Subject: Robot for carrying food to restaurant tables

Hello,

We run restaurants that are short of floor staff, and want a delivery robot that carries dishes from the kitchen to the tables. We expect to take 3,000 a year.

It needs four trays, each for 10 kg and a 350 x 420 mm serving tray, with 150 mm free above it. All trays should lie between 300 and 1,000 mm above the floor. Staff load from behind, guests take dishes from the front, and both need to get their fingers under a serving tray at the front edge.

Our aisles narrow to 600 mm, and it must turn round where there is 750 mm. Keep it under 1,400 mm high, so that staff see over it, and under 75 kg, as two people lift it into a van. It should drive at 0.8 m/s, climb 5 degree ramps fully laden, cross 5 mm door strips and run 13 hours on a charge.

Chairs move all day and we can't have lines on the floor. It must notice table edges as well as legs, and stop if it touches someone. Fully laden at top speed, it must brake to a stop within 0.4 m on a level floor, dry or freshly mopped. We need an emergency stop button to IEC 60947-5-1, and staff must be able to push a stopped robot aside. Guests and staff use a touch screen of at least 10 inches. Drinks will be spilt on it.

It has to fit our charging docks for 48 V packs: 54.6 V, 3 A, with level contacts 116 and 136 mm above the floor, the upper one positive.

Our builder is a sheet-metal and assembly shop. It has no tooling for metal castings, and assembles everything by hand with ordinary tools.

Regards,
Operations, restaurant group

## Design

**What the floor asks for**

I allow 64 kg for the robot, so 104 kg laden. On a 5 degree ramp that pulls back with 104 x 9.81 x sin 5° = 89 N; with 2% rolling resistance I need about 109 N. Stopping from 0.8 m/s within 0.4 m takes at least 0.8 m/s². The hard case is the mopped floor, where I count on a friction of only 0.3. So the load on the driven tyres matters as much as the motors.

**Two pillars and a stack of trays**

Corner posts would carry the trays most simply, but they stand where staff and guests reach in. I put one pillar on each side and leave front and back open. The robot is 500 mm wide and the pillars' inner faces stand 414 apart, which leaves 404 between a tray's rims.

The loading faces lie at 340, 516, 692 and 868 mm. The pitch of 176, less 4 mm of aluminium and a 3 mm silicone pad, leaves 169 clear. The pillars lean back 25 mm per level, so the head sits toward the rear and the front 200 mm of the top tray is open from above. Each tray therefore has a row of eight holes a side at a pitch of 25, and one tray fits every level.

A serving tray 420 long could stand up to 70 mm back from the front edge, where a finger notch doesn't reach under it. So each silicone pad has two stops at the front, 6 high, and staff push the serving tray up to them. They hold it 4 behind the edge; the notch is 26 deep, which leaves 22 for the fingers.

The uprights are 6061 channel, 70 x 16. Each sits on a round and a diamond dowel 48 apart, both in the deck's flange, so one part sets its lean. An aluminium beam joins their tops and carries the head. The 11.6 inch screen tilts back 24 degrees, toward a standing person's eyes.

**Keeping the driven tyres on the ground**

Two drive wheels on the middle axle turn the robot about its own centre. The widest sweep is at the front bumper's corners, 318 mm out, so it turns in about 640 mm. With both drive wheels fixed rigidly among four casters, any dip would lift a driven tyre. Sprung casters would let a tall body sway. So the chassis stands on four unsprung 63 mm casters, and each drive wheel trails on a sprung steel arm that swings 7 degrees each way, or 100 x sin 7° = 12 mm at the wheel.

The damper acts 142 behind the pivot and the wheel 100 behind it. A fitted spring force of 104 N gives 104 x 142/100 = 148 N at the tyre, and the hanging wheel and arm bring it to about 185 N. This stays nearly the same, empty or laden. The pivot is 55 mm above the floor, so braking takes 0.55 N off the tyre for each newton of brake force.

I choose 6.5 inch hub servos over geared motors with a drive to the wheels, because they leave the middle of the base free for a flat battery. Rated 7 N m on a radius of 86 mm gives 163 N for the pair, against 109 N needed. Peak torque of 18 N m gives 419 N, which I use as the bumper's load.

The fixed shaft lies in a milled seat 32 long, through a 16 mm arm and a welded pad of the same thickness. A steel cap clamps its flat. Arm, pad and cap are laser-cut plate, which needs no casting tool. The arm turns in two flanged polymer bushes on a 10 mm shoulder screw.

**A base the shop can build**

An 8 mm bottom plate and a 6 mm deck, both laser-cut and bent S235, stand 165 apart on four turned posts. The weight sits low, where it helps stability; aluminium saves mass above. The plate's front tab and two rolled rails back the bumper.

At 3,000 a year the double-curved covers are worth injection moulds. They are PC-ABS, 3 mm thick, with draft. Their main screws have a 6 mm shoulder that seats on metal through a slightly larger hole, so they don't clamp the plastic. Collars round the tray posts, raised screw seats and a seal round the lidar help keep drinks off the boards.

**Seeing legs and table edges**

A lidar in a mouth under the lowest tray scans 216 degrees at 288 mm, where chair and table legs are. On the head it would pass over them. It can't see a table top either, so two depth cameras at 188 mm look up to 50 degrees above level. They hold a 750 mm table edge until it is (750 - 188)/tan 50° = 0.47 m away, or 0.44 m from the bumper. A camera in the head reads labels on the ceiling, which moving furniture doesn't hide. A ribbon switch in the front rubber strip senses touch.

**Power, stop and cables**

Computers, sensors and display take 30 W; with driving and losses I estimate 44 W, and I size the pack for 50 W. At that, 12 Ah, or 576 Wh, would last 11.5 hours when new and 9.2 when aged to 80%. So the pack is 48 V, 17.5 Ah, or 840 Wh, and 370 mm long. At the dock's 3 A it takes at least 5.8 hours to fill. The pack hangs in a steel box 44 mm above the floor and comes out downward. Diodes keep the dock contacts dead away from the dock.

The stop button has two contacts, each in the coil circuit of one of two drive relays in series. The driver brakes first, then the relays open. So far I fit no holding brake, because staff must be able to push the robot.

Head power and the stop loop climb the left pillar, the network cable the right. Motor leads are tied on the swing arm and again above their plugs, and the arch between takes the wheel's travel.

**Order of assembly and service**

Casters, arms and hub motors go on the bottom plate first, then boards and battery, then the deck with its computer. The dampers slide in from behind and are pinned. Front and top shells follow, then one pillar, the head, the other pillar, the remaining covers and the trays. Four screws release the battery box from below.

**Check against the brief**

The changes asked for below aren't in the model yet, and all of them hold up its release.

- Trays: met but for the finger grip at the lowest one. 10 kg each; 404 x 490 mm for 350 x 420; 169 mm clear for 150, 163 under the tray screws' tips at the sides; 340 to 868 mm high, within 300 to 1,000. The top tray bends most, as 67 N of an even 98 N load lie ahead of the front screws, by 143 mm on average: 67 N x 143 mm on a 404 x 4 mm section is 9 N/mm², and 5052-H32 yields at about 190. With a serving tray against the stops, the front notch reaches 22 mm under it. At the lowest tray, though, the top shell leaves only 340 - 328 = 12 mm of height there, too little for most fingers. A hollow in the shell under the notch, 13 deep and open to the front, must make it 25.
- Size: met as drawn. 500 wide for 600 aisles, 527 long, 1,266 high of 1,400; it turns in 640 of 750. Aisle and turn are to be checked again with the side switches, the deeper front strip and the wider stance.
- Mass: met as drawn, at 64 kg of 75. Wheel brakes and ballast come on top, so it's to be weighed again.
- Speed: met. 89 rpm on a 172 mm tyre is 0.8 m/s, and the motor's 200 W at 7 N m mean 273 rpm.
- Ramp: met for torque. Coming down laden, each tyre holds 44.5 N with 160.5 N on it, a friction of 0.28. A wet ramp leaves almost nothing for stopping. Stronger springs must press the tyres down, here and for the wet stop; how strong has to be worked out, as they unload the casters.
- Door strips: missed from rest on a wet floor, otherwise to be tested. From rest, laden, two front casters need about 209 N to climb 5 mm. The motors have it at peak, but the tyres need a friction of about 0.43, so a wet strip, at 0.3, needs a run-up. Stronger springs, with larger casters if need be, must bring this below 0.3. The driven tyres themselves need about 0.36 at the strip's edge, so a robot stopped there in the wet must back off for a run-up.
- Stop: met dry by calculation: 6 N m a wheel gives 140 N, 1.35 m/s² and 0.24 m. That takes a friction of 70 / 146.5 = 0.48, and rubber on a dry floor usually gives 0.6 or more. Wet, to be tested: the tyres hold 95 N, which gives 0.35 m and leaves only 0.06 s for the driver to react.
- 13 hours: met as drawn, by calculation. At 50 W a new pack lasts 840 / 50 = 16.8 hours, and one aged to 80% lasts 840 x 0.8 / 50 = 13.4. The 44 W is an estimate and is still to be measured. At 50 W an aged pack has only 1.7 W left for the coils of the wheel brakes below, so its size is to be checked again with them.
- Finding its way and table edges: to be tested on site.
- Touch: partly missed. The switch covers only the front and its corners, close to the floor; contact at the sides, the rear, the trays or the head isn't sensed. Ribbon switches must cover these too, at some cost in width, and the rear one mustn't keep the contacts off the dock. After a touch at full speed it also runs on 0.24 m, while the strip stands out only 9 mm; a deeper strip and a lower speed near people have to be worked out.
- Stop button: a 22 mm switch in the standard's hole; its certificate is to be checked.
- Pushing aside: to be tested. No brake locks the wheels, but the motors' shorted windings resist. The price is that it creeps on a ramp when stopped. Spring-applied wheel brakes must hold it, with a hand release for pushing; their coils draw on the battery.
- Screen: met, 11.6 inch for at least 10.
- Spills: to be tested.
- Dock: met, with contacts at 116 and 136 mm, the upper one positive, wired for 54.6 V and 3 A.
- Volume and builder: met. No metal castings; hand assembly.

Two more weak spots remain. I estimate that 30 N sideways at the head of the empty robot already unloads a pair of casters, and it leans on its springs. A wider stance and low ballast must keep it from tipping, within 75 kg and the 600 mm aisles; how much has to be worked out with the stronger springs and tried by pushing at the head. There is also no separate drop sensor, so I have stairs barred on the map when the robot is set up. Sensors must watch the floor farther off than it needs to stop, front and rear.

design.py (build123d, millimetres) builds the pieces and their assembly, and ends with product, the parts list, where each made piece names the folder of its shop programs. Its other words: bodies: what moves as one, the first standing still; joins: how the copies of a body hold; joints: a tree, each at 0 in the pose drawn; stops: copies that meet at the end of a range; loops: pins that close a linkage; rolls: how it runs on the floor; springs: their two ends; order: each copy with the way it comes from, and how far; show: about six seconds of the product at work; along: threaded on before the wire is fixed; limbs: a latch, tab or flap that bends as part of its piece; carries: the load of its use; yearly: how many are made in a year; spec: the ratings, loads, sizes and flows of such a product; drives: what moves each axis; tools: tool points with their payload; harnesses: wires and cables with their ends, holds and runs, cut to length. Part 1 of 4:

FILE: design.py
"""Four-tray restaurant delivery robot: two sprung hub motors, four casters, two leaning pillars and a screen head."""

from functools import cache
from math import acos, atan, cos, degrees, radians, sin, tan

from build123d import *


SIDES = (-1, 1)  # left and right, as one faces the screen
WALL = 3  # all moulded shells
DRAFT = 1
SEAM_GAP = 0.4
CLEAR = {3: 3.4, 4: 4.5, 5: 5.5, 6: 6.6, 8: 9}  # ISO 273 medium
PITCH = {3: 0.5, 4: 0.7, 5: 0.8, 6: 1, 8: 1.25}
BUTTON_HEAD = {3: 5.7, 4: 7.6, 5: 9.5, 6: 10.5, 8: 14}  # ISO 7380
STEP_D, STEP_HOLE, STEP_HEAD, WELL_D, WELL_FLOOR = 6, 7, 10, 11.5, 2  # the shells' shoulder screws seat on metal and leave the plastic unloaded

# Base
SKIRT_Z, BELT_Z, BASE_TOP = 40, 305, 328
BASE_HALF, BASE_FRONT, BASE_REAR = 235, -259, 268
BASE_LEAN, SIDE_DRAFT = 1.25, 1
FRONT_CORNER, REAR_CORNER, END_BOW, END_RADIUS = 70, 100, 18, 1500
LID_SETBACK, LID_EDGE = 14, 8
# Lidar mouth, from its middle to the side: length along the base's outline, height of the lip, x and y of the back wall
MOUTH = [(0, 230, 0, -158), (45, 230, 42, -157), (90, 232, 84, -155), (130, 236, 122, -153), (165, 242, 156, -155), (195, 251, 183, -165),
         (218, 261, 200, -183), (238, 271, 212, -195), (256, 277, 222, -190), (276, 279, 225.3, -173), (305, 279, 226.6, -144), (360, 279, 227.8, -89)]
LIP_DROP = 40
PLINTH_D, PLINTH_TOP = 78, 250  # keeps what runs into the mouth away from the lidar's hole
LIDAR_Y, LIDAR_D, SCAN_Z, SCAN_ROOM, SCAN_FIELD = -205, 56, 288, 35, 216  # lidar, and the clear height round the corners of the mouth
ROOF_T, ROOF_END, LID_RIBS = 2, -118, (30, 110, 190)
ROOF_SCREWS = [(s * x, y) for s in SIDES for x, y in ((70, -212), (165, -198))]
WINDOW_L, WINDOW_H, WINDOW_SLANT, PANE_T = 146, 40, 24, 2
WINDOW_AT = (122, -228.5, 188)  # each pane lies square to its camera
LAMP_L, LAMP_H = 90, 26
LAMP_AT, LAMP_YAW = (92, 253, 235), 3.5
PORT_AT, PORT_L, PORT_H = (0, 246, 183), 84, 36
FLAP_SEAT, FLAP_HINGE, FLAP_ANCHOR = 14.4, 24, 30
PORT_PITCH = 25  # socket, service plug and power button in a row
DOCK_AT, DOCK_PITCH = (0, 257, 126), 20
SLEEVE_D = 4.5  # brass, so that no plastic lies in the clamped joint of a dock contact
CONTACT_L, CONTACT_H, CONTACT_T, CONTACT_SCREWS = 76, 10, 5, 60
STRIP_Z, STRIP_H, STRIP_OUT, STRIP_END = 42, 26, 9, -200
SPEAKER_AT = (52, 203)  # y, z

# Pillars. Side outline: y, z and radius of each corner, up the rear edge and down the front
SIDE_OUTLINE = [(160, -60, 62), (158, 190, 150), (88, 305, 150), (201, 1135, 42), (2, 1058, 110), (-122, 665, 2500), (-193, 290, 700), (-196, -60, 62)]
SEAM_X, INNER_X, CROWN_X = 235.5, 207, 250  # seam of white and black at the skirt, inner face, outer face
CROWN_RUN, INNER_EDGE = 55, 5
COVER_SPLIT = 315
NECK_Z, NECK_SLOPE, NECK_RADIUS, NECK_X = 1043, 42, 36, 160
COVER_SCREWS = [(-135, 365), (78, 410), (-85, 620), (106, 620), (-42, 800), (131, 800), (30, 1000), (159, 1000)]  # y, z
BOSS_X = 230  # where the two covers of a pillar meet
SPRUE_AT, OUTER_SPRUE_AT = (-20, 700), (-45, 660)  # y, z of the sprue stubs on the hidden faces of the inner and outer cover
OUTER_SPRUE_X = 212  # where the outer cover's stub ends

# Head
SCREEN_Y, SCREEN_Z, SCREEN_TILT = 7, 1174, 24
HEAD_HALF, HEAD_BOTTOM, HEAD_TOP, HEAD_CORNER = 199, 1068, 1266, 64
BEZEL_DEPTH, BEZEL_EDGE = 24, 11
BACK_Y, BACK_HALF, BACK_BOTTOM, BACK_TOP, BACK_CORNER, BACK_EDGE = 232, 190, 1073, 1226, (54, 40), 16
GLASS_W, GLASS_H, GLASS_CORNER, GLASS_T, GLASS_Z = 356, 178, 50, 1.5, 1167
LCD_W, LCD_H, LCD_T, LCD_RISE = 268, 160, 6, 3  # 11.6 inch module: an active area of 257 x 144, with the driver ledge below it
STOP_Z, STOP_HOLE = 1157, 22.3  # IEC 60947-5-1 mounting hole
SKY_Y, SKY_PANE, SKY_PANE_T, SKY_SCREWS = 146, 30, 1, 20  # ceiling camera
BACK_SEAT, BEZEL_POST_X = 224, 150  # where the head shell lies on the posts of head plate and bezel
BEZEL_POSTS = {"Lower bezel post": (1128, 210), "Upper bezel post": (1186, 180)}  # z, length
BEZEL_RIBS = [*((s * 90, z, turn) for s in SIDES for z, turn in ((HEAD_TOP, 0), (HEAD_BOTTOM, 180))), *((s * HEAD_HALF, GLASS_Z, s * 90) for s in SIDES)]  # x, z, turn
HEAD_SCREWS = [(s * 75, z) for s in SIDES for z in (1104, 1188)]

# Trays
TRAY_TOP, TRAY_PITCH, LEVELS = 340, 176, 4
TRAY_L, TRAY_W, TRAY_T, PAD_T = 490, 404, 4, 3
TRAY_CORNER, TRAY_BEND = 29, 5
RIM_H, RIM_L, RIM_RAMP = 24, 424, 36
NOTCH_W, NOTCH_DEPTH = 110, 26
PAD_LIP = 10
PAD_STOP_X, PAD_STOP_L, PAD_STOP_H, PAD_STOP_BACK = 110, 70, 6, 4  # they hold a serving tray this far behind the front edge, over the notch

# Frame
PLATE_Z, PLATE_T, PLATE_HALF, PLATE_FRONT, PLATE_REAR = 89, 8, 222, -249, 238
PLATE_BEND, DECK_BEND, END_TAB, PLATE_TAB_Z, DECK_TAB_Z = 12, 6, 124, 50, 302
LEAD_NOTCH_X, LEAD_NOTCH_HALF = 96, 22
PLATE_BAYS = [(176, -94, 94), (122, -74, 66), (LEAD_NOTCH_X, -LEAD_NOTCH_HALF, LEAD_NOTCH_HALF)]  # inner x, from y, to y: tyre, swing arm, motor leads
BAY_CORNER, PLATE_WINDOW = 8, (116, -144, 186)  # under the battery lid: width, from y, to y
RAIL_T, RAIL_BEND, RAIL_LINE = 5, 60, [(72, -245.5), (223.5, -234), (224.5, -150)]  # middle line of the steel behind each corner of the bumper
DECK_Z, DECK_T, DECK_FRONT, DECK_REAR, DECK_CORNER = 262, 6, -138, 232, 20
CORNER_X, CORNER_TAB, CORNER_THREAD = 160, 28, 8  # each corner of the rear shell is screwed to the bottom plate's edge and to a tab of the deck
LUG_W, PLATE_LUG, DECK_LUG = 28, (227, 152), (223.5, 126)  # x of the tip, y: they stand 1 behind the rear shell's wings
POST_D, POST_X, POST_Y, POST_THREAD, SPIGOT_D, SPIGOT_L = 20, 186, 114, 21, 12, 4
UPRIGHT_X, UPRIGHT_W, UPRIGHT_DEPTH, UPRIGHT_WEB, UPRIGHT_LEG = 210, 70, 16, 9, 5
UPRIGHT_Y, LEVEL_SHIFT = 20, 25  # its middle at the lowest tray, and how far it moves back with each level
UPRIGHT_FOOT, UPRIGHT_TOP, UPRIGHT_MITRE = 228, 1091, 19
FOOT_SIZE, FOOT_TOE, FOOT_WALL, FOOT_L, FOOT_SCREW_X = 44, 37, 7, 70, 193
FOOT_ROWS, FOOT_PITCH = (242, 288), 40
# Uprights, their feet and the pivot forks each stand on a round and a diamond dowel, with two M6 between them
DOWEL_D, DOWEL_L, DOWEL_SHANK, DOWEL_SHANK_L, DOWEL_PITCH, DOWEL_SCREW_PITCH = 8, 7, 5, 6, 48, 22
BRACKET_L, BRACKET_LEG, BRACKET_T, BRACKET_DROP, BRACKET_PITCH = 130, 30, 4, 19, 44
TRAY_SCREW_X, TRAY_SCREW_PITCH, TRAY_SINK = 188, 100, 9
BEAM_Y, BEAM_Z, BEAM_W, BEAM_T, BEAM_PITCH, BEAM_PIN_D, BEAM_PIN_DEPTH = 140, 1085, 32, 10, 18, 4, 8
SPACER_D, LID_POST_L, COLLAR_D, POST_SEAL_T = 12, 60, 14, 6
HEAD_PLATE_W, HEAD_PLATE_T, HEAD_PLATE_BEND, HEAD_PLATE_TOP, HEAD_PLATE_SCREWS = 220, 4, 5, 1211, (-80, 0, 80)
INNER_SCREW_Z, PILLAR_TIES = (420, 960), range(40, 800, 125)

# Running gear
# The chassis stands on its four casters. Each drive wheel trails on a swing arm, whose spring presses it down with 185 N and yields by 11 N/mm
# The pivot lies low, so that braking takes little load off the tyre
TYRE_D, TYRE_W, TRACK, DRUM_D = 172, 44, 406, 136
ARM_X, ARM_T, ARM_SWING, ARM_TOP, ARM_BOSS = 144, 16, 7, 32, 17
PIVOT_Y, EYE_Y, EYE_Z = -100, 42, 108
PIVOT_X, PIVOT_DROP, FORK_GAP, FORK_LEGS, FORK_L, FORK_BASE = 133, 34, 54, (12, 6), 36, 12  # for an ISO 7379 shoulder screw 10 x 60
PIVOT_TUBE_D, PIVOT_HOLE, BUSH_D, BUSH_L, BUSH_FLANGE, END_PLAY = 20, 20.3, 12, 12, 1, 0.4
CLIP_GROOVE_D, CLIP_GROOVE_W = 8, 1.05  # DIN 6799
PIN_D, CLEVIS_GAP, CLEVIS_LEG, CLEVIS_BASE, CLEVIS_RISE, CLEVIS_L, CLEVIS_PITCH = 10, 18.6, 5.7, 6, 25, 32, 44
AXLE_D, AXLE_FLAT, ARM_CHIN, SEAT_STOCK = 16, 7, 6, 0.6  # shaft of a 6.5 inch hub servo; the cap bears on its flat, 1 clear of the milled chin
AXLE_GROOVE_D, AXLE_GROOVE_W, AXLE_PLAY = 15.2, 1.1, 0.7  # DIN 471
CAP_L, CAP_T, CAP_PITCH, CAP_THREAD, AXLE_PAD_TOP = 44, 16, 28, 15, 17
SPRING_D, SPRING_WIRE, SPRING_SEAT, SPRING_FITTED, SPRING_FREE, SPRING_COILS = 34, 3.2, 19, 74, 94, 7
CASTER_D, CASTER_TRAIL, CASTER_HOLES, CASTER_PLATE = 63, 25, 50, 66
FRONT_CASTER, REAR_CASTER, CASTER_SEAT = (150, -178), (150, 190), CASTER_PLATE + 6
ARCH_X, ARCH_W, ARCH_R, ARCH_T, ARCH_SCREW = 174, 55, 98, 2, (165, 96)

# Electrics
BATTERY_W, BATTERY_L, BATTERY_H, BATTERY_BOSS = 140, 370, 40, 17  # two layers of 18650 cells
BOX_W, BOX_L, BOX_Z, BOX_T, BOX_FLANGE = BATTERY_W + 2, BATTERY_L + 2, SKIRT_Z + 4, 1.5, 20  # what passes under the chassis' steel skirt passes under the box
BOX_SCREW_X, SHELF_SCREW_X = 84, 69
BATTERY_PAD, BATTERY_PAD_X = (10, 240, 5), 63
BOX_SCREWS, SHELF_SCREWS = ([(s * x, y) for s in SIDES for y in rows] for x, rows in ((BOX_SCREW_X, (-120, 120)), (SHELF_SCREW_X, (-118, 62))))
SHELF_HALF, SHELF_FRONT, SHELF_REAR, BATTERY_PLUG_Y, GROMMET_D = 92, -152, 205, 62, 35
DRIVER_Y, DRIVER_HOLES, UNIT_FLANGE = -5, [(s * SHELF_SCREW_X, y) for s in SIDES for y in (-22, 22)], 2.5
PHASE_PLUG_X, ENCODER_PLUG_X, PLUG_ROW = 48, 24, -31  # on the driver
LEAD_D, ARM_TIE, BRIDGE_TIE_Z, BRIDGE_LEG = 5, (99, 5.5, 130), 184, 14  # room of a motor's lead; x, y, z of its tie on the swing arm
TIE_BAR, TIE_SLOT, TIE_RIM = 7, 4, 6
STANDOFF = 8
POWER_BOARD, POWER_Y = (170, 100), 148
MOTION_BOARD, MOTION_Y = (116, 76), -108
LAMP_BOARD, LAMP_SCREWS, LAMP_BOARD_Y = (120, 20), 110, 240
BOARD_T, BOARD_MARGIN = 1.6, 5
COMPUTER_Y, COMPUTER_HOLES = 30, [(s * 68, y) for s in SIDES for y in (-30, 30)]
ANDROID_Z, ANDROID_HOLES = 1146, [(s * 55, v) for s in SIDES for v in (-35, 35)]
LIDAR_Z, LIDAR_HOLES = 204, [(s * 14, v) for s in SIDES for v in (-14, 14)]
STAND_W, STAND_L, STAND_FOOT, SHEET_T = 110, 44, 16, 2
CAMERA_YAW, CAMERA_TILT = 15, 15  # together they see 140 degrees across, from 25 below level to 50 above
CAMERA_DEPTH, CAMERA_GAP, LENS_PITCH = 18, 2, 20
CAMERA_INBOARD = 21  # from the middle of its pane, so that the outer lens sees past the wall of the recess
GASKET_L, GASKET_H, GASKET_T, GASKET_HOLE = 68, 24, 3, 16
CAMERA_SCREWS, CAMERA_FOOT, CAMERA_KNEE = 20, 15, 18
LID_SCREWS = [(s * 140, y) for s in SIDES for y in (-100, 170)]
SIDE_SCREWS = [(-124, 68, PLATE_HALF), (112, 68, PLATE_HALF), (-85, 242, UPRIGHT_X), (62, 242, UPRIGHT_X)]  # y, z, x of the steel
FRONT_SCREWS = [(s * 48, z, y) for s in SIDES for z, y in ((74, PLATE_FRONT), (287, DECK_FRONT))]  # x, z, y of the steel
REAR_ROW = 291
REAR_SCREWS = [(s * 48, z, y) for s in SIDES for z, y in ((68, PLATE_REAR), (REAR_ROW, DECK_REAR))]
CORNER_SCREWS = [(s * CORNER_X, z, y) for s in SIDES for z, y in ((PLATE_Z + PLATE_T / 2, REAR_CASTER[1] + CASTER_SEAT / 2), (REAR_ROW, DECK_REAR))]

# Sizes that follow from those above
PLATE_TOP, DECK_TOP = PLATE_Z + PLATE_T, DECK_Z + DECK_T
AXLE_Z, PIVOT_Z, DAMPER_TOP = TYRE_D / 2, PLATE_Z - PIVOT_DROP, DECK_Z - CLEVIS_RISE
CLEVIS_W = CLEVIS_GAP + 2 * CLEVIS_LEG
SHELF_Z = PLATE_TOP
SHELF_TOP, BOARD_Z = SHELF_Z + BOX_T, SHELF_Z + STANDOFF
BRIDGE_SOLE = SHELF_TOP + UNIT_FLANGE
TRAY_Z = [TRAY_TOP - PAD_T - TRAY_T + k * TRAY_PITCH for k in range(LEVELS)]
LEVEL_Y = [UPRIGHT_Y + k * LEVEL_SHIFT for k in range(LEVELS)]
UPRIGHT_LEAN = degrees(atan(LEVEL_SHIFT / TRAY_PITCH))
HEAD_PLATE_Y = BEAM_Y - BEAM_W / 2
BEZEL_BOSSES = [(s * BEZEL_POST_X, BACK_SEAT - length, z) for z, length in BEZEL_POSTS.values() for s in SIDES]
PIVOT_TUBE_L = FORK_GAP - 2 * BUSH_FLANGE - END_PLAY
SEAT_L, SEAT_X = 2 * ARM_T, ARM_X + ARM_T / 2  # the shaft's seat runs through arm and axle pad
AXLE_SHOULDER = SEAT_X + SEAT_L / 2 - TRACK / 2
AXLE_GROOVE = AXLE_SHOULDER - SEAT_L - AXLE_PLAY - AXLE_GROOVE_W
AXLE_END = AXLE_GROOVE - 1.7


# ---------------------------------------------------------------- outlines and bodies


def outline(corners):
    """A closed outline in XY through corners (x, y) or (x, y, radius)."""
    spots, path = [Vector(*c[:2]) for c in corners], []
    for k, corner in enumerate(corners):
        here, radius = spots[k], corner[2] if len(corner) > 2 else 0
        back, on = ((spots[i % len(spots)] - here).normalized() for i in (k - 1, k + 1))
        half = acos(back.dot(on)) / 2
        run = radius / tan(half)
        path.append((here + back * run, here + (back + on).normalized() * (radius / sin(half) - radius), here + on * run) if radius else (here,))
    edges = []
    for bend, following in zip(path, path[1:] + path[:1]):
        if len(bend) > 1:
            edges.append(Edge.make_three_point_arc(*bend))
        edges.append(Edge.make_line(bend[-1], following[0]))
    return Wire(edges)


def inset(corners, by, least=6):
    """The corners of an anticlockwise outline, moved inward."""
    spots, moved = [Vector(*c[:2]) for c in corners], []
    for k, (_, _, radius) in enumerate(corners):
        a, b = (spots[k] - spots[k - 1]).normalized(), (spots[(k + 1) % len(spots)] - spots[k]).normalized()
        spot = spots[k] + Vector(-a.Y - b.Y, a.X + b.X) * (by / (1 + a.dot(b)))
        moved.append((spot.X, spot.Y, radius and max(radius - by if a.cross(b).Z > 0 else radius + by, least)))
    return moved


def prism(plane, corners, start, end):
    """An outline on a plane, drawn out along the plane's normal."""
    return Solid.extrude(plane.offset(start) * Face(outline(corners)), plane.z_dir * (end - start))


def slab(x=(-600, 600), y=(-600, 600), z=(-300, 1500)):
    return Solid.make_box(x[1] - x[0], y[1] - y[0], z[1] - z[0], Plane((x[0], y[0], z[0])))


def facing(at, way, across=None):
    """A place whose Z points the given way; its X lies level."""
    return Plane(at, x_dir=across or (Vector(0, 0, 1).cross(Vector(way)) if any(tuple(way)[:2]) else (1, 0, 0)), z_dir=way).location


def turned(profile):
    """A body of revolution about Z from corners (radius, z)."""
    return Solid.revolve(Plane.XZ * Face(outline(profile)), 360, Axis.Z)


def lean(z):
    """How far the base's walls have come in at this height."""
    return (z - SKIRT_Z) * tan(radians(BASE_LEAN))


def upright_y(z):
    return UPRIGHT_Y + (z - TRAY_Z[0] + BRACKET_DROP) * LEVEL_SHIFT / TRAY_PITCH


def seam_plane(rise=0.0, shift=0.0):
    """The plane between a pillar's black and white covers (rise 0), the outer face (rise 1), or one between."""
    slope = tan(radians(BASE_LEAN)) * (1 - rise)
    x = (SEAM_X - lean(0)) * (1 - rise) + CROWN_X * rise + shift
    return Plane((x, 0, 0), x_dir=(0, 1, 0), z_dir=(1, 0, slope))


def inboard(shift=0.0):
    """All that lies on the inner side of the right pillar's seam."""
    return prism(seam_plane(0, shift), [(-500, -200), (500, -200), (500, 1400), (-500, 1400)], -300, 0)


@cache
def side_body(wall=0.0):
    """The crowned white side, from the skirt to the head."""
    contours = []
    for angle in (-12, 8, 28, 46, 62, 76, 88):
        rise, run = sin(radians(angle)), 1 - cos(radians(max(angle, 0)))
        contour = inset(SIDE_OUTLINE, CROWN_RUN * run + 1.5 * rise + wall * (1 - run) ** 2, least=14 - wall)
        contours.append(seam_plane(rise, -wall * max(1 - (1 - run) ** 4, 0) ** 0.5) * outline(contour))
    return Solid.make_loft(contours)


@cache
def inner_body(wall=0.0):
    """The black inner face of a pillar, which arches over into the head."""
    neck_top = NECK_Z + (INNER_X - NECK_X) * tan(radians(NECK_SLOPE))
    arch = [(300, -150, 0), (300, 1200, 0), (NECK_X, 1200, 0), (NECK_X, neck_top, 16), (INNER_X, NECK_Z, NECK_RADIUS), (INNER_X, -150, 0)]
    with BuildPart() as body:
        add(Solid.make_loft([seam_plane(0, shift) * outline(inset(SIDE_OUTLINE, wall - shift / 25)) for shift in (30, -100)], ruled=True))
        add(prism(Plane.XZ, inset(arch, wall), -300, 300), mode=Mode.INTERSECT)
        face = Plane.XZ * outline(inset(arch, wall))
        sides = [f for f in body.faces() if abs(f.normal_at().Y) < 1e-6 and f.normal_at().X < -0.3 and face.distance_to((f.position_at(0.5, 0.5).X, 0, f.position_at(0.5, 0.5).Z)) < 0.01]
        edges = [e for f in sides for e in f.edges()]
        fillet([e for e in edges if edges.count(e) == 1], INNER_EDGE - wall)
    return body.part.solid()


def base_plan(z, wall=0.0, setback=0):
    """The base's outline at a height: bowed ends, round corners, sides drafted toward both ends."""
    narrow = BASE_HALF - (BASE_REAR - END_BOW) * tan(radians(SIDE_DRAFT))
    front = BASE_FRONT + setback
    right = [(narrow, front + END_BOW, FRONT_CORNER), (BASE_HALF, 0, 0), (narrow, BASE_REAR - END_BOW, REAR_CORNER)]
    corners = [(0, front, END_RADIUS), *right, (0, BASE_REAR, END_RADIUS), *[(-x, y, r) for x, y, r in right[::-1]]]
    return Pos(0, 0, z) * outline(inset(corners, lean(z) + wall))


@cache
def base_body(wall=0.0):
    return Solid.make_loft([base_plan(z, wall) for z in (SKIRT_Z - 20, BASE_TOP)], ruled=True)


@cache
def lid_body(wall=0.0):
    with BuildPart() as body:
        add(Solid.make_loft([base_plan(z, wall, LID_SETBACK) for z in (BELT_Z - wall, BASE_TOP - wall)], ruled=True))
        fillet(body.edges().group_by(Axis.Z)[-1], LID_EDGE - wall)
    return body.part.solid()


@cache
def nose_lines():
    """Lines up the front shell: the skirt, over the rounded lip, along the mouth's floor and up its back wall."""
    plan = base_plan(SKIRT_Z)
    middle = plan.param_at_point(min((e.position_at(0.5) for e in plan.edges()), key=lambda p: p.Y))
    way = 1 if plan.tangent_at(middle).X > 0 else -1
    lines = []
    for run, lip, x, y in MOUTH:
        at = (middle + way * run / plan.length) % 1
        foot, inward = plan.position_at(at), Vector(0, 0, way).cross(plan.tangent_at(at))
        skirt = lambda z: foot + inward * lean(z) + Vector(0, 0, z - SKIRT_Z)
        back = lambda z: Vector(x, y, z) - inward * (lean(BELT_Z) - lean(z))
        floor = skirt(lip) * 0.45 + back(lip) * 0.55
        shoulder = Edge.make_bezier(skirt(lip - LIP_DROP), skirt(lip - 8), skirt(lip - 3) * 0.8 + floor * 0.2, floor)
        throat = Edge.make_bezier(floor, back(lip + 3), back(lip + 24))
        lines.append([*(skirt(SKIRT_Z - 20 + (lip - LIP_DROP - SKIRT_Z + 20) * f) for f in (0, 0.22, 0.42, 0.6, 0.76, 0.89)),
                      *(shoulder.position_at(k / 6) for k in range(6)), *(throat.position_at(k / 5) for k in range(5)),
                      *(back(lip + 24 + (BASE_TOP - lip - 24) * f) for f in (0, 0.2, 0.43, 0.7, 1))])
    return [[Vector(-p.X, p.Y, p.Z) for p in line] for line in lines[:0:-1]] + lines


@cache
def nose_body(wall=0.0):
    """The front of the base with the lidar mouth; a room runs past the shell's edges."""
    smooth = lambda points: Edge.make_spline(list(points), parameters=[k / (len(points) - 1) for k in range(len(points))])
    lines = nose_lines()
    up = [smooth(line) for line in lines]
    rows = [[p - smooth(row).tangent_at(p).cross(line.tangent_at(p)).normalized() * wall for p, line in zip(row, up)] for row in zip(*lines)]
    skin = Face.make_gordon_surface([smooth(row) for row in rows], [smooth(line) for line in zip(*rows)])
    return max(front_share(2 * wall).split(skin, Keep.ALL), key=lambda half: half.center().Y)


def front_share(grow=0.0):
    """The part of the base that the front shell covers; its ends lie behind the side covers."""
    return prism(Plane.YZ, inset([(-400, SKIRT_Z, 0), (-160, SKIRT_Z, 0), (-160, 185, 0), (-105, 230, 0), (-105, BELT_Z - SEAM_GAP, 0), (-400, BELT_Z - SEAM_GAP, 0)], -grow), -400, 400)


def rear_share(grow=0.0):
    return prism(Plane.YZ, inset([(135, SKIRT_Z, 0), (400, SKIRT_Z, 0), (400, BELT_Z - SEAM_GAP, 0), (74, BELT_Z - SEAM_GAP, 0), (74, 280, 0), (135, 185, 0)], -grow), -400, 400)


def head_ring(y, tilt, half, bottom, top, corner, wall):
    """A rounded section of the head, on a plane that passes y at the screen's height."""
    low, high = ((z - SCREEN_Z) / cos(radians(tilt)) for z in (bottom + wall, top - wall))
    corners = [(s * (half - wall), v, corner[v > 0] - wall) for s, v in ((-1, low), (1, low), (1, high), (-1, high))]
    return Pos(0, y, SCREEN_Z) * Rot(90 - tilt, 0, 0) * outline(corners)


def waist_ring(wall, shift=0.0):
    return head_ring(SCREEN_Y + BEZEL_DEPTH + shift, SCREEN_TILT, HEAD_HALF, HEAD_BOTTOM, HEAD_TOP, 2 * [HEAD_CORNER], wall)


@cache
def bezel_body(wall=0.0):
    face = head_ring(SCREEN_Y + wall / cos(radians(SCREEN_TILT)), SCREEN_TILT, HEAD_HALF - 3, HEAD_BOTTOM + 5, HEAD_TOP - 1, 2 * [HEAD_CORNER - 2], wall)
    with BuildPart() as body:
        add(Solid.make_loft([face, waist_ring(wall, wall / 3)], ruled=True))
        fillet(body.faces().sort_by(Axis.Y).filter_by(lambda f: f.normal_at().Y < -0.8)[0].edges(), BEZEL_EDGE - wall)
    return body.part.solid()


@cache
def head_body(wall=0.0):
    back = head_ring(BACK_Y - wall, 0, BACK_HALF, BACK_BOTTOM, BACK_TOP, BACK_CORNER, wall)
    with BuildPart() as body:
        add(Solid.make_loft([waist_ring(wall, -abs(wall) / 3), back], ruled=True))
        fillet(body.faces().sort_by(Axis.Y)[-1].edges(), BACK_EDGE - wall)
    return body.part.solid()


def well(depth, grow=0.0, mouth=WELL_D):
    """The hollow of a screw well, whose floor of 2 stands on z = 0; grown by 2 it is the well's outside."""
    radius = mouth / 2 + grow
    return turned([(0, WELL_FLOOR - grow), (radius, WELL_FLOOR - grow), (radius + depth * tan(radians(DRAFT)), depth), (0, depth)])


def boss(height, pilot):
    """A boss for a thread-forming screw, cored down to the wall: its end face on z = 0, its root toward -z."""
    return turned([(pilot / 2 + 0.4, 0), (pilot * 1.25, 0), (pilot * 1.25 + height * tan(radians(0.6)), -height), (pilot / 2 - height * tan(radians(0.5)), -height), (pilot / 2, -0.6)])


def pocket(length, height, grow=0.0, depth=30):
    """A drafted recess with round ends, its floor on z = 0."""
    corners = lambda by: [(s * (length / 2 + by), v * (height / 2 + by), min(height / 2 - 0.5, 17) + by) for s, v in ((-1, -1), (1, -1), (1, 1), (-1, 1))]
    return Solid.make_loft([Pos(0, 0, z) * outline(corners(grow + z / 9)) for z in (-grow, depth)], ruled=True)


FORWARD, BACKWARD, UP, DOWN = (0, -1, 0), (0, 1, 0), (0, 0, 1), (0, 0, -1)
WINDOWS = [Pos(s * WINDOW_AT[0], *WINDOW_AT[1:]) * Rot(0, 0, s * CAMERA_YAW) * Rot(90 - CAMERA_TILT, 0, 0) for s in SIDES]
SIGHTS = [at * Pos(-s * CAMERA_INBOARD, 0) for s, at in zip(SIDES, WINDOWS)]
LAMPS = [Pos(s * LAMP_AT[0], *LAMP_AT[1:]) * Rot(0, 0, -s * LAMP_YAW) * facing((0, 0, 0), BACKWARD) for s in SIDES]
LAMP_BOSSES = [facing((s * LAMP_AT[0] + v * LAMP_SCREWS / 2, LAMP_BOARD_Y, LAMP_AT[2]), FORWARD) for s in SIDES for v in SIDES]
SWITCH_TAIL, TAIL_Y = ((END_TAB / 2 + RAIL_LINE[0][0]) / 2, STRIP_Z + STRIP_H / 2), -240  # x, z and end of the bumper switch's sleeve, between tab and rail
PORT, DOCK = facing(PORT_AT, BACKWARD), facing(DOCK_AT, BACKWARD)
BACK_SEATS = [facing((x, BACK_SEAT, z), BACKWARD) for x, *_, z in HEAD_SCREWS + BEZEL_BOSSES]
GLASS = Pos(0, SCREEN_Y + (GLASS_Z - SCREEN_Z) * tan(radians(SCREEN_TILT)), GLASS_Z) * Rot(90 - SCREEN_TILT, 0, 0) * Pos(0, 0, -GLASS_T)
CROWN_Y = SCREEN_Y + BEZEL_DEPTH + (HEAD_TOP - SCREEN_Z) * tan(radians(SCREEN_TILT))
ROOF_FALL = (HEAD_TOP - BACK_TOP) / (BACK_Y - CROWN_Y)
SKYLIGHT = facing((0, SKY_Y, HEAD_TOP - (SKY_Y - CROWN_Y) * ROOF_FALL), (0, ROOF_FALL, 1)) * Pos(0, 0, -1)


def window_outline(grow=0.0):
    top, foot = WINDOW_L / 2, WINDOW_L / 2 - WINDOW_H * tan(radians(WINDOW_SLANT))
    return outline(inset([(-foot, -WINDOW_H / 2, 6), (foot, -WINDOW_H / 2, 6), (top, WINDOW_H / 2, 4), (-top, WINDOW_H / 2, 4)], -grow, 2))


def window_recess(at, grow, floor, depth):
    """A window's outline, drawn from its tilted floor along the mould's pull: forward, or backward for a negative depth."""
    return Solid.make_loft([Pos(0, -run, 0) * at * Pos(0, 0, floor) * window_outline(grow + abs(run) / 9) for run in (0, depth)], ruled=True)


def front_hollows(grow=0.0):
    """Camera recesses, the corners of the mouth and the screw wells of the front shell."""
    return [*(window_recess(at, grow + 0.3, -grow, 45) for at in WINDOWS), *(scan_recess(s, grow) for s in SIDES),
            *(facing((x, y, z), FORWARD) * well(28, min(grow, 2)) for x, z, y in FRONT_SCREWS)]


def rear_hollows(grow=0.0):
    """Recesses for lamps, port and dock contacts, and the screw wells of the rear shell."""
    return [*(at * pocket(LAMP_L + 0.6, LAMP_H + 0.6, grow) for at in LAMPS), PORT * pocket(PORT_L, PORT_H, grow), DOCK * pocket(CONTACT_L + 16, DOCK_PITCH + 22, grow),
            *(facing((x, y, z), BACKWARD) * well(40, min(grow, 2)) for x, z, y in REAR_SCREWS + CORNER_SCREWS)]


def lid_domes(wall=0.0):
    """Raised seats, which keep the top shell's screws above a spill."""
    top = DECK_TOP + LID_POST_L + WELL_FLOOR - wall
    return [Pos(x, y, top) * turned([(0, 0), (8 - wall, 0), (14 - wall, -4), (0, -4)]) for x, y in LID_SCREWS]


def lid_notches():
    """Ways for the uprights and their harnesses."""
    corners = [(-21, -UPRIGHT_W / 2 - 30, 3), (21, -UPRIGHT_W / 2 - 30, 3), (21, UPRIGHT_W / 2 + 6, 3), (-21, UPRIGHT_W / 2 + 6, 3)]
    notch = Solid.make_loft([Pos(0, 0, z) * outline(inset(corners, by, 2)) for z, by in ((BELT_Z - 1, 0), (BASE_TOP + 1, -0.6))], ruled=True)
    return [Pos(s * (UPRIGHT_X + 20), UPRIGHT_Y) * notch for s in SIDES]


def side_wells(grow=0.0):
    return [facing((x, y, z), (1, 0, 0)) * well(45, grow) for y, z, x in SIDE_SCREWS]


def inner_wells(grow=0.0):
    return [facing((BOSS_X, y, z), (-1, 0, 0)) * well(30, grow, 7.6) for y, z in COVER_SCREWS]


def head_wells(grow=0.0):
    return [at * well(20, grow) for at in BACK_SEATS]


def bezel_ribs():
    """They reach past the seam and centre the bezel in the head shell."""
    rib = Solid.make_loft([Plane.XZ.offset(-y) * outline([(-half, -1), (-half, -deep), (half, -deep), (half, -1)]) for y, half, deep in ((-30, 1, 13), (7, 0.6, 9))], ruled=True)
    return [Pos(x, SCREEN_Y + BEZEL_DEPTH + (z - SCREEN_Z) * tan(radians(SCREEN_TILT)), z) * Rot(0, turn, 0) * rib for x, z, turn in BEZEL_RIBS]


def plinth(wall=0.0):
    """Rises from the mouth's floor round the lidar, and runs back into the mouth's wall."""
    half, flare = PLINTH_D / 2, 3
    corners = [(1 - half, -half, half - 1), (half - 1, -half, half - 1), (half + flare, 62 + 2 * wall, 0), (-half - flare, 62 + 2 * wall, 0)]
    with BuildPart() as body:
        add(prism(Plane.XY, inset(corners, wall), -55 - wall, -wall))
        fillet(body.edges().group_by(Axis.Z)[-1].sort_by(Axis.Y)[:-1], WALL + 1 - wall)
    return Pos(0, LIDAR_Y, PLINTH_TOP) * Rot(DRAFT, 0, 0) * body.part.solid()


def lidar_opening():
    return Pos(0, LIDAR_Y, PLINTH_TOP) * turned([(0, -5), (LIDAR_D / 2 + 1.5, -5), (LIDAR_D / 2 + 4, 170), (0, 170)])


def scan_recess(side, grow=0.0):
    """Carries the mouth round the corner, out to the edge of the lidar's field."""
    def section(x):
        back, half = LIDAR_Y + 5 + x * tan(radians(SCAN_FIELD / 2 - 90)), SCAN_ROOM / 2 + (x - 120) * tan(radians(DRAFT))
        return Plane.YZ.offset(side * x) * outline(inset([(back - 160, SCAN_Z - half - 4, 0), (back, SCAN_Z - half, 5), (back, SCAN_Z + half, 0), (back - 160, SCAN_Z + half, 0)], -grow, 5))

    return Solid.make_loft([section(120 - 6 * grow), section(270)], ruled=True)


def beam_opening(side):
    """Where the head beam and a harness pass the head shell."""
    corners = [(BEAM_Y - 38, BEAM_Z - 7, 2), (BEAM_Y + 18, BEAM_Z - 7, 2), (BEAM_Y + 18, BEAM_Z + 9, 2), (BEAM_Y - 38, BEAM_Z + 9, 2)]
    return Solid.make_loft([Plane.YZ.offset(side * x) * outline(inset(corners, by, 2)) for x, by in ((150, 0.3), (270, -1.5))], ruled=True)


def sky_opening():
    """The seat of the ceiling window and the hole under it."""
    floor = SKYLIGHT * Wire.make_circle(SKY_PANE / 2 + 0.5)
    seat = Solid.make_loft([floor, Pos(0, 0, 80) * SKYLIGHT * Wire.make_circle(SKY_PANE / 2 + 6)], ruled=True)
    return seat + Pos(SKYLIGHT.position) * turned([(0, -10), (11, -10), (11.4, 10), (0, 10)])


def folded(line, thickness, radius):
    """The section of a sheet that is folded along this middle line."""
    spots = [Vector(*p) for p in line]
    ways = [(b - a).normalized() for a, b in zip(spots, spots[1:])]

    def skin(side):
        for spot, a, b in zip(spots, ways[:1] + ways, ways + ways[-1:]):
            corner, turn = spot + Vector(-a.Y - b.Y, a.X + b.X) * (side * thickness / 2 / (1 + a.dot(b))), side * a.cross(b).Z
            yield corner.X, corner.Y, 0 if abs(turn) < 0.01 else radius if turn > 0 else radius + thickness

    return Face(outline([*skin(-1), *[*skin(1)][::-1]]))


def ring(bore, outside, start, end):
    return turned([(bore / 2, start), (outside / 2, start), (outside / 2, end), (bore / 2, end)])


def drill(d, mouths, way, depth):
    """Holes in the piece that is being built."""
    add([Solid.make_cylinder(d / 2, depth, Plane(at, z_dir=way)) for at in mouths], mode=Mode.SUBTRACT)


def blind(d, mouths, way, depth):
    """Holes that end in the drill's point, in the piece that is being built."""
    add([facing(at, way) * turned([(0, 0), (d / 2, 0), (d / 2, depth), (0, depth + 0.3 * d)]) for at in mouths], mode=Mode.SUBTRACT)


def tapped(d, mouths, way, depth):
    """Blind threads in the piece that is being built; the tap drill goes three pitches deeper."""
    core, floor = round(d - PITCH[d] + 0.01, 1) / 2, depth + 3 * PITCH[d]
    hole = turned([(0, 0), (d / 2, 0), (d / 2, depth), (core, depth), (core, floor), (0, floor + 0.6 * core)])
    add([facing(at, way) * hole for at in mouths], mode=Mode.SUBTRACT)


# ---------------------------------------------------------------- moulded shells


def make_front_shell():
    with BuildPart() as shell:
        add([nose_body(), plinth()])
        add(nose_body(WALL) + plinth(WALL) - front_hollows(WALL), mode=Mode.SUBTRACT)
        add([*front_hollows(), lidar_opening()], mode=Mode.SUBTRACT)
        add([window_recess(at, -3.5, 0.5, -WALL - 1.5) for at in WINDOWS], mode=Mode.SUBTRACT)
        with Locations([facing((x, y, z), FORWARD) for x, z, y in FRONT_SCREWS]):
            Cylinder(STEP_HOLE / 2, 6, mode=Mode.SUBTRACT)
        with BuildSketch(Plane.XZ.offset(-TAIL_Y)), Locations(SWITCH_TAIL):
            Circle(4)
        extrude(amount=20, mode=Mode.SUBTRACT)
    return shell.part


def make_rear_shell():
    with BuildPart() as shell:
        add(base_body() & rear_share())
        add(base_body(WALL) - rear_hollows(WALL) - [at * boss(30, 2.3) for at in LAMP_BOSSES], mode=Mode.SUBTRACT)
        add(rear_hollows(), mode=Mode.SUBTRACT)
        with BuildSketch(*map(Plane, LAMPS)):
            SlotOverall(LAMP_L - 7, LAMP_H - 7)
        extrude(amount=-WALL - 0.5, taper=-6, mode=Mode.SUBTRACT)
        with BuildSketch(Plane(PORT)):  # GX16 socket, 16 mm button, USB-C panel socket
            with GridLocations(2 * PORT_PITCH, 0, 2, 1):
                Circle(8.1)
            Circle(6.1)
        with BuildSketch(Plane(DOCK)):
            with GridLocations(CONTACT_SCREWS, DOCK_PITCH, 2, 2):
                Circle(SLEEVE_D / 2 + 0.15)
        extrude(amount=-WALL, mode=Mode.SUBTRACT)
        with Locations(PORT * Pos(0, FLAP_ANCHOR, FLAP_SEAT)):
            Cylinder(2, 10, mode=Mode.SUBTRACT)
        with Locations([facing((x, y, z), BACKWARD) for x, z, y in REAR_SCREWS + CORNER_SCREWS]):
            Cylinder(STEP_HOLE / 2, 6, mode=Mode.SUBTRACT)
    return shell.part


def make_top_shell():
    seat = BELT_Z + ROOF_T
    ribs = [Pos(s * x, 0) * prism(Plane.XZ, [(-0.7, seat), (0.7, seat), (0.95, BASE_TOP), (-0.95, BASE_TOP)], -ROOF_END, 260) for s in SIDES for x in LID_RIBS]
    ramp = prism(Plane.YZ, [(ROOF_END - 9, seat - 1), (ROOF_END + 5, seat - 1), (ROOF_END + 5, BASE_TOP + 1), (ROOF_END - 1, BASE_TOP + 1)], -300, 300)
    with BuildPart() as shell:
        add([lid_body(), *lid_domes()])
        add(lid_body(WALL) + lid_domes(WELL_FLOOR) - [rib - ramp for rib in ribs] - [facing(at, DOWN) * boss(20, 2.8) for at in level(ROOF_SCREWS, seat)], mode=Mode.SUBTRACT)
        add(lid_notches(), mode=Mode.SUBTRACT)
        drill(STEP_HOLE, level(LID_SCREWS, DECK_TOP + LID_POST_L), UP, WELL_FLOOR)
        with Locations((0, 0, BASE_TOP)):  # sprue stub
            Cone(2.2, 2, WALL, align=STANDING)
        with Locations(level(TRAY_POSTS, BASE_TOP)):  # collars
            Cone(COLLAR_D / 2, COLLAR_D / 2 - 0.2, WALL, align=STANDING)
            Cylinder(COLLAR_D / 2 - 1.7, 2 * WALL, mode=Mode.SUBTRACT)
    return shell.part


def make_mouth_roof():
    """Closes the top shell over the lidar mouth, and lies over the mouth's back wall."""
    with BuildPart() as roof:
        extrude(Face(base_plan(BELT_Z, WALL + SEAM_GAP, LID_SETBACK)), ROOF_T, dir=UP)
        add(slab(y=(ROOF_END, 600)), mode=Mode.SUBTRACT)
        drill(4, level(ROOF_SCREWS, BELT_Z), UP, ROOF_T)
    return roof.part


@cache
def make_right_side_cover():
    with BuildPart() as cover:
        add((side_body() & slab(z=(SKIRT_Z, COVER_SPLIT - SEAM_GAP))) - inboard())
        seat = facing((CROWN_X - WALL, *SPEAKER_AT), (-1, 0, 0)) * turned([(20.2, -1), (22, -1), (21.8, 4), (20.4, 4)])
        add(side_body(WALL) - [seat, scan_recess(1, 2)], mode=Mode.SUBTRACT)
        add([tube & (side_body(1) + inboard(1)) for tube in side_wells(2)])
        add([*side_wells(), scan_recess(1)], mode=Mode.SUBTRACT)
        with Locations([facing((x, y, z), (1, 0, 0)) for y, z, x in SIDE_SCREWS]):
            Cylinder(STEP_HOLE / 2, 6, mode=Mode.SUBTRACT)
        with BuildSketch(Plane.YZ.offset(CROWN_X)), Locations(SPEAKER_AT):  # speaker holes
            Circle(1.25)
            for row in (1, 2, 3):
                with PolarLocations(5.3 * row, 6 * row):
                    Circle(1.25)
        extrude(amount=-WALL - 0.5, mode=Mode.SUBTRACT)
    return cover.part


@cache
def make_right_outer_cover():
    with BuildPart() as cover:
        add((side_body() & slab(z=(COVER_SPLIT, HEAD_TOP))) - inboard())
        add(side_body(WALL) - [facing((BOSS_X, y, z), (-1, 0, 0)) * boss(CROWN_X - BOSS_X + 2, 2.8) for y, z in COVER_SCREWS], mode=Mode.SUBTRACT)
        add(facing((CROWN_X - 1, *OUTER_SPRUE_AT), (-1, 0, 0)) * Solid.make_cone(2.2, 1.8, CROWN_X - 1 - OUTER_SPRUE_X))
    return cover.part


@cache
def make_right_inner_cover():
    with BuildPart() as cover:
        add(inner_body() & slab(z=(BASE_TOP + SEAM_GAP, HEAD_TOP)))
        add(inboard(), mode=Mode.INTERSECT)
        add(inner_body(WALL), mode=Mode.SUBTRACT)
        add([tube & slab(x=(INNER_X + 1, CROWN_X)) for tube in inner_wells(2)])
        add(facing((INNER_X + 1, *SPRUE_AT), (1, 0, 0)) * Solid.make_cone(2.2, 1.9, BOSS_X - INNER_X - 1))
        add([*inner_wells(), head_body(-SEAM_GAP)], mode=Mode.SUBTRACT)
        with Locations((0, BEAM_Y, BEAM_Z)):
            Box(2 * UPRIGHT_X, BEAM_W + 2, BEAM_T + 1, mode=Mode.SUBTRACT)
        with BuildSketch(Plane.YZ.offset(INNER_X)):
            with Locations(BRACKET_SCREWS):
                Circle(SPACER_D / 2)
            with Locations([(upright_y(z), z) for z in INNER_SCREW_Z]):
                Circle(STEP_HOLE / 2)
            with Locations(COVER_SCREWS):
                Circle(1.9)
        extrude(amount=BOSS_X - INNER_X, mode=Mode.SUBTRACT)
    return cover.part


def mirrored(piece):
    with BuildPart() as other:
        add(piece.mirror(Plane.YZ))
    return other.part


def make_left_side_cover():
    return mirrored(make_right_side_cover())


def make_left_outer_cover():
    return mirrored(make_right_outer_cover())


def make_left_inner_cover():
    return mirrored(make_right_inner_cover())


def make_bezel():
    with BuildPart() as bezel:
        add(bezel_body())
        add(bezel_body(WALL) - bezel_ribs(), mode=Mode.SUBTRACT)
        add([rib & head_body(WALL + 0.15) for rib in bezel_ribs()])
        insert_boss = turned([(2.5, 0), (4.6, 0), (5.2, -40), (1.9, -40), (2.4, -8)])
        add([(facing(at, BACKWARD) * insert_boss) & (GLASS * slab(z=(-200, -0.5))) for at in BEZEL_BOSSES])
        with BuildSketch(Plane(GLASS)):
            RectangleRounded(GLASS_W + 0.6, GLASS_H + 0.6, GLASS_CORNER + 0.3)
        extrude(amount=GLASS_T + 1, taper=-SCREEN_TILT - 2, mode=Mode.SUBTRACT)
        with BuildSketch(Plane(GLASS)), Locations((0, LCD_RISE)):
            RectangleRounded(LCD_W + 2, LCD_H + 2, 2)
        extrude(amount=-WALL, taper=-SCREEN_TILT - 2, mode=Mode.SUBTRACT)
    return bezel.part


def make_head_shell():
    with BuildPart() as shell:
        add(head_body())
        add(head_body(WALL) - head_wells(2), mode=Mode.SUBTRACT)
        add([at * turned([(4.9, 0.5), (7.5, 0.5), (7.3, -5), (6.3, -5), (5, -2)]) for at in BACK_SEATS])  # funnels for the posts
        add([*head_wells(), *map(beam_opening, SIDES), sky_opening()], mode=Mode.SUBTRACT)
        with Locations(BACK_SEATS):
            Cylinder(STEP_HOLE / 2 - 0.3, 6, mode=Mode.SUBTRACT)
        with Locations(facing((0, BACK_Y, STOP_Z), BACKWARD)):
            Cylinder(STOP_HOLE / 2, 10, mode=Mode.SUBTRACT)
    return shell.part


def along_nose(corners, short=0.0):
    """A section (outward, up) swept round the front of the skirt."""
    plan = base_plan(STRIP_Z)
    path = Wire(plan.intersect(slab(y=(-400, STRIP_END - short))).edges())
    start, way = path.position_at(0), path.tangent_at(0)
    way = way if Vector(0, 0, 1).cross(way).dot(start) > 0 else -way
    return Solid.sweep(facing(start, way) * Face(outline(corners)), path)


def make_bumper_strip():
    with BuildPart() as strip:
        add(along_nose([(0, 0), (STRIP_OUT, 0.5, 6), (STRIP_OUT, STRIP_H - 0.5, 6), (-0.6, STRIP_H)]))
        add(along_nose([(-2, 4.5), (STRIP_OUT - WALL, 5, 2), (STRIP_OUT - WALL, STRIP_H - 5, 2), (-2, STRIP_H - 4.5)], short=3), mode=Mode.SUBTRACT)
    return strip.part


def make_bumper_switch():
    with BuildPart() as switch:
        add(along_nose([(-0.1, 7), (5.5, 7, 2), (5.5, STRIP_H - 7, 2), (-0.4, STRIP_H - 7)], short=8))
        with BuildSketch(Plane.XZ.offset(-TAIL_Y)), Locations(SWITCH_TAIL):
            Circle(3)
        extrude(amount=14)
    return switch.part


def make_port_flap():
    with BuildPart() as flap:
        with BuildSketch():
            SlotOverall(PORT_L + 9, PORT_H + 9)
            with Locations((0, FLAP_ANCHOR - 4)):
                RectangleRounded(36, 18, 4)
            with Locations((0, -PORT_H / 2 - 4)):
                Circle(7)
        extrude(amount=2)
        with BuildSketch():
            RectangleRounded(PORT_L + 3, PORT_H + 3, 18.5)
            RectangleRounded(PORT_L - 1, PORT_H - 1, 16.5, mode=Mode.SUBTRACT)
        extrude(amount=-4)
        add(Pos(0, FLAP_ANCHOR) * turned([(0, 0), (2, 0), (2, -3.8), (2.6, -3.8), (1.2, -7), (0, -7)]))
    return flap.part


def make_camera_window():
    """Dark acrylic that passes infrared."""
    with BuildPart() as pane:
        extrude(Face(window_outline()), PANE_T, dir=UP)
    return pane.part


def make_camera_gasket():
    """Black foam, squeezed by a third between pane and camera: it shuts the projector off from both lenses."""
    with BuildPart() as gasket:
        with BuildSketch():
            RectangleRounded(GASKET_L, GASKET_H, 6)
            with GridLocations(LENS_PITCH, 0, 3, 1):
                Circle(GASKET_HOLE / 2, mode=Mode.SUBTRACT)
        extrude(amount=GASKET_T)
    return gasket.part


def make_lamp_diffuser():
    with BuildPart() as pane:
        with BuildSketch():
            SlotOverall(LAMP_L, LAMP_H)
        extrude(amount=PANE_T)
    return pane.part


def make_ceiling_window():
    with BuildPart() as pane:
        with BuildSketch():
            Circle(SKY_PANE / 2)
        extrude(amount=SKY_PANE_T)
    return pane.part


# ---------------------------------------------------------------- trays


def tray_plan(half_w, half_l, corner, notch):
    """A tray from above, with a hand notch in its front edge."""
    floor = TRAY_L / 2 - NOTCH_DEPTH
    edge = [(-half_w, -half_l, corner), (-notch / 2 - 4, -half_l, 6), (-notch / 2 + 10, -floor, 10), (notch / 2 - 10, -floor, 10), (notch / 2 + 4, -half_l, 6), (half_w, -half_l, corner)]
    return Face(outline([*edge, (half_w, half_l, corner), (-half_w, half_l, corner)]))


TRAY_FLAT = TRAY_W / 2 - TRAY_BEND
TRAY_HOLES = [(s * TRAY_SCREW_X, y + v * TRAY_SCREW_PITCH / 2) for s in SIDES for v in SIDES for y in LEVEL_Y]  # one tray fits all levels

def make_tray():
    with BuildPart() as tray:
        with BuildSketch(Plane.XZ):
            add(folded([(-(TRAY_W + TRAY_T) / 2, RIM_H), (-(TRAY_W + TRAY_T) / 2, TRAY_T / 2), ((TRAY_W + TRAY_T) / 2, TRAY_T / 2), ((TRAY_W + TRAY_T) / 2, RIM_H)], TRAY_T, TRAY_BEND))
        extrude(amount=RIM_L / 2, both=True)
        with BuildSketch(Plane.YZ):
            end = [(RIM_L / 2, -1), (RIM_L / 2, TRAY_T + TRAY_BEND + 3, 4), (RIM_L / 2 - RIM_RAMP, RIM_H, 20)]
            add(Face(outline(end + [(-c[0], *c[1:]) for c in end[::-1]])))
        extrude(amount=TRAY_W, both=True, mode=Mode.INTERSECT)
        extrude(tray_plan(TRAY_FLAT, TRAY_L / 2 - PAD_T, TRAY_CORNER, NOTCH_W), TRAY_T, dir=UP)
        with Locations(Plane.XY.offset(TRAY_T)), Locations(TRAY_HOLES):
            CounterSinkHole(CLEAR[4] / 2, TRAY_SINK / 2, TRAY_T, 90)
    return tray.part


def make_tray_pad():
    with BuildPart() as pad:
        extrude(tray_plan(TRAY_FLAT + PAD_T, TRAY_L / 2, TRAY_CORNER + PAD_T, NOTCH_W + 4), PAD_T, dir=UP)
        fillet(pad.edges().group_by(Axis.Z)[-1], 2)
        with BuildSketch():  # lips that hook over the tray's ends
            add(tray_plan(TRAY_FLAT + PAD_T, TRAY_L / 2, TRAY_CORNER + PAD_T, NOTCH_W + 4))
            RectangleRounded(2 * TRAY_FLAT, TRAY_L - 2 * PAD_T, TRAY_CORNER, mode=Mode.SUBTRACT)
            with Locations((0, -TRAY_L / 2)):
                Rectangle(NOTCH_W + 22, TRAY_L, mode=Mode.SUBTRACT)
        extrude(amount=PAD_T - PAD_LIP)
        with GridLocations(TRAY_W + 10, 0, 2, 1):
            Box(20, RIM_L + 1, 30, mode=Mode.SUBTRACT)
        with Locations([(s * PAD_STOP_X, PAD_STOP_BACK - TRAY_L / 2, 1) for s in SIDES]):  # front stops
            Box(PAD_STOP_L, PAD_STOP_BACK - 0.5, PAD_T + PAD_STOP_H - 1, align=(Align.CENTER, Align.MAX, Align.MIN))
    return pad.part


BRACKET_HOLES = [(TRAY_SCREW_X - INNER_X, s * TRAY_SCREW_PITCH / 2) for s in SIDES]


def make_tray_bracket():
    with BuildPart() as bracket:
        with BuildSketch(Plane.XZ):
            add(folded([(-BRACKET_LEG, -BRACKET_T / 2), (-BRACKET_T / 2, -BRACKET_T / 2), (-BRACKET_T / 2, -BRACKET_LEG)], BRACKET_T, BRACKET_T))
        extrude(amount=BRACKET_L / 2, both=True)
        fillet(bracket.edges().filter_by(GeomType.LINE).filter_by(lambda e: abs(e.length - BRACKET_T) < 0.01), 6)
        drill(4, [(x, y, 0) for x, y in BRACKET_HOLES], DOWN, BRACKET_T)
        drill(CLEAR[6], [(0, s * BRACKET_PITCH / 2, -BRACKET_DROP) for s in SIDES], (-1, 0, 0), BRACKET_T)
    return bracket.part


# ---------------------------------------------------------------- frame

CASTERS = [(s * x, y) for x, y in (FRONT_CASTER, REAR_CASTER) for s in SIDES]
CASTER_SCREWS = [(x + s * CASTER_HOLES / 2, y + v * CASTER_HOLES / 2) for x, y in CASTERS for s in SIDES for v in SIDES]
POSTS = [(s * POST_X, v * POST_Y) for s in SIDES for v in SIDES]
PIVOT_SCREWS, PIVOT_DOWELS, DAMPER_SCREWS = ([(s * x + v * pitch / 2, y) for s in SIDES for v in SIDES]
                                             for x, y, pitch in ((PIVOT_X, PIVOT_Y, DOWEL_SCREW_PITCH), (PIVOT_X, PIVOT_Y, DOWEL_PITCH), (ARM_X, EYE_Y, CLEVIS_PITCH)))
ARCH_SCREWS = [(s * ARCH_SCREW[0], v * ARCH_SCREW[1]) for s in SIDES for v in SIDES]
DRIVER_SCREWS = [(x, DRIVER_Y + y) for x, y in DRIVER_HOLES]
COMPUTER_SCREWS = [(x, COMPUTER_Y + y) for x, y in COMPUTER_HOLES]
STAND_SCREWS = [(s * (STAND_W / 2 + STAND_FOOT - 7), LIDAR_Y) for s in SIDES]
CAMERA_AT = tuple((SIGHTS[1] * Pos(0, 0, -CAMERA_GAP - CAMERA_DEPTH)).position)
CAMERAS = [Pos(s * CAMERA_AT[0], CAMERA_AT[1], PLATE_TOP) * Rot(0, 0, s * CAMERA_YAW) for s in SIDES]
CAMERA_RISE = CAMERA_AT[2] - PLATE_TOP
CAMERA_FEET = [tuple((at * Pos(s * CAMERA_SCREWS / 2, CAMERA_FOOT)).position)[:2] for at in CAMERAS for s in SIDES]
FOOT_Y = upright_y(FOOT_ROWS[1])
FOOT_SCREWS, FOOT_DOWELS = ([(s * FOOT_SCREW_X, FOOT_Y + v * pitch / 2) for s in SIDES for v in SIDES] for pitch in (DOWEL_SCREW_PITCH, DOWEL_PITCH))
UPRIGHT_SCREWS = [(upright_y(z) + v * pitch / 2, z) for z, pitch in zip(FOOT_ROWS, (DOWEL_SCREW_PITCH, FOOT_PITCH)) for v in SIDES]
UPRIGHT_DOWELS = [(upright_y(FOOT_ROWS[0]) + v * DOWEL_PITCH / 2, FOOT_ROWS[0]) for v in SIDES]  # both in the deck's flange, which alone sets the pillar's lean
TRAY_POSTS = [(s * TRAY_SCREW_X, LEVEL_Y[0] + v * TRAY_SCREW_PITCH / 2) for s in SIDES for v in SIDES]
BRACKET_SCREWS = [(y + v * BRACKET_PITCH / 2, z - BRACKET_DROP) for y, z in zip(LEVEL_Y[1:], TRAY_Z[1:]) for v in SIDES]
BEAM_SCREWS = [(BEAM_Y + v * BEAM_PITCH / 2, BEAM_Z) for v in SIDES]
UPRIGHT = Pos(0, upright_y(UPRIGHT_FOOT), UPRIGHT_FOOT) * Rot(-UPRIGHT_LEAN, 0, 0)
UPRIGHT_L = round((UPRIGHT_TOP - UPRIGHT_FOOT) / cos(radians(UPRIGHT_LEAN)))


def board_holes(size, y=0.0):
    return [(s * (size[0] / 2 - BOARD_MARGIN), y + v * (size[1] / 2 - BOARD_MARGIN)) for s in ((-1, -0.25, 0.25, 1) if size[0] > 150 else SIDES) for v in SIDES]


BOARD_SCREWS = board_holes(POWER_BOARD, POWER_Y) + board_holes(MOTION_BOARD, MOTION_Y)


def level(spots, z):
    return [(x, y, z) for x, y in spots]


def tab(plane, edge, z, end, width, thickness, radius):
    """A flange bent from the edge of a level plate whose underside is at z: its outer face at edge, its end at height end."""
    out = 1 if edge > 0 else -1
    line = [(edge - out * (thickness + radius + 1), z + thickness / 2), (edge - out * thickness / 2, z + thickness / 2), (edge - out * thickness / 2, end)]
    return Solid.extrude(plane.offset(-width / 2) * folded(line, thickness, radius), plane.z_dir * width)
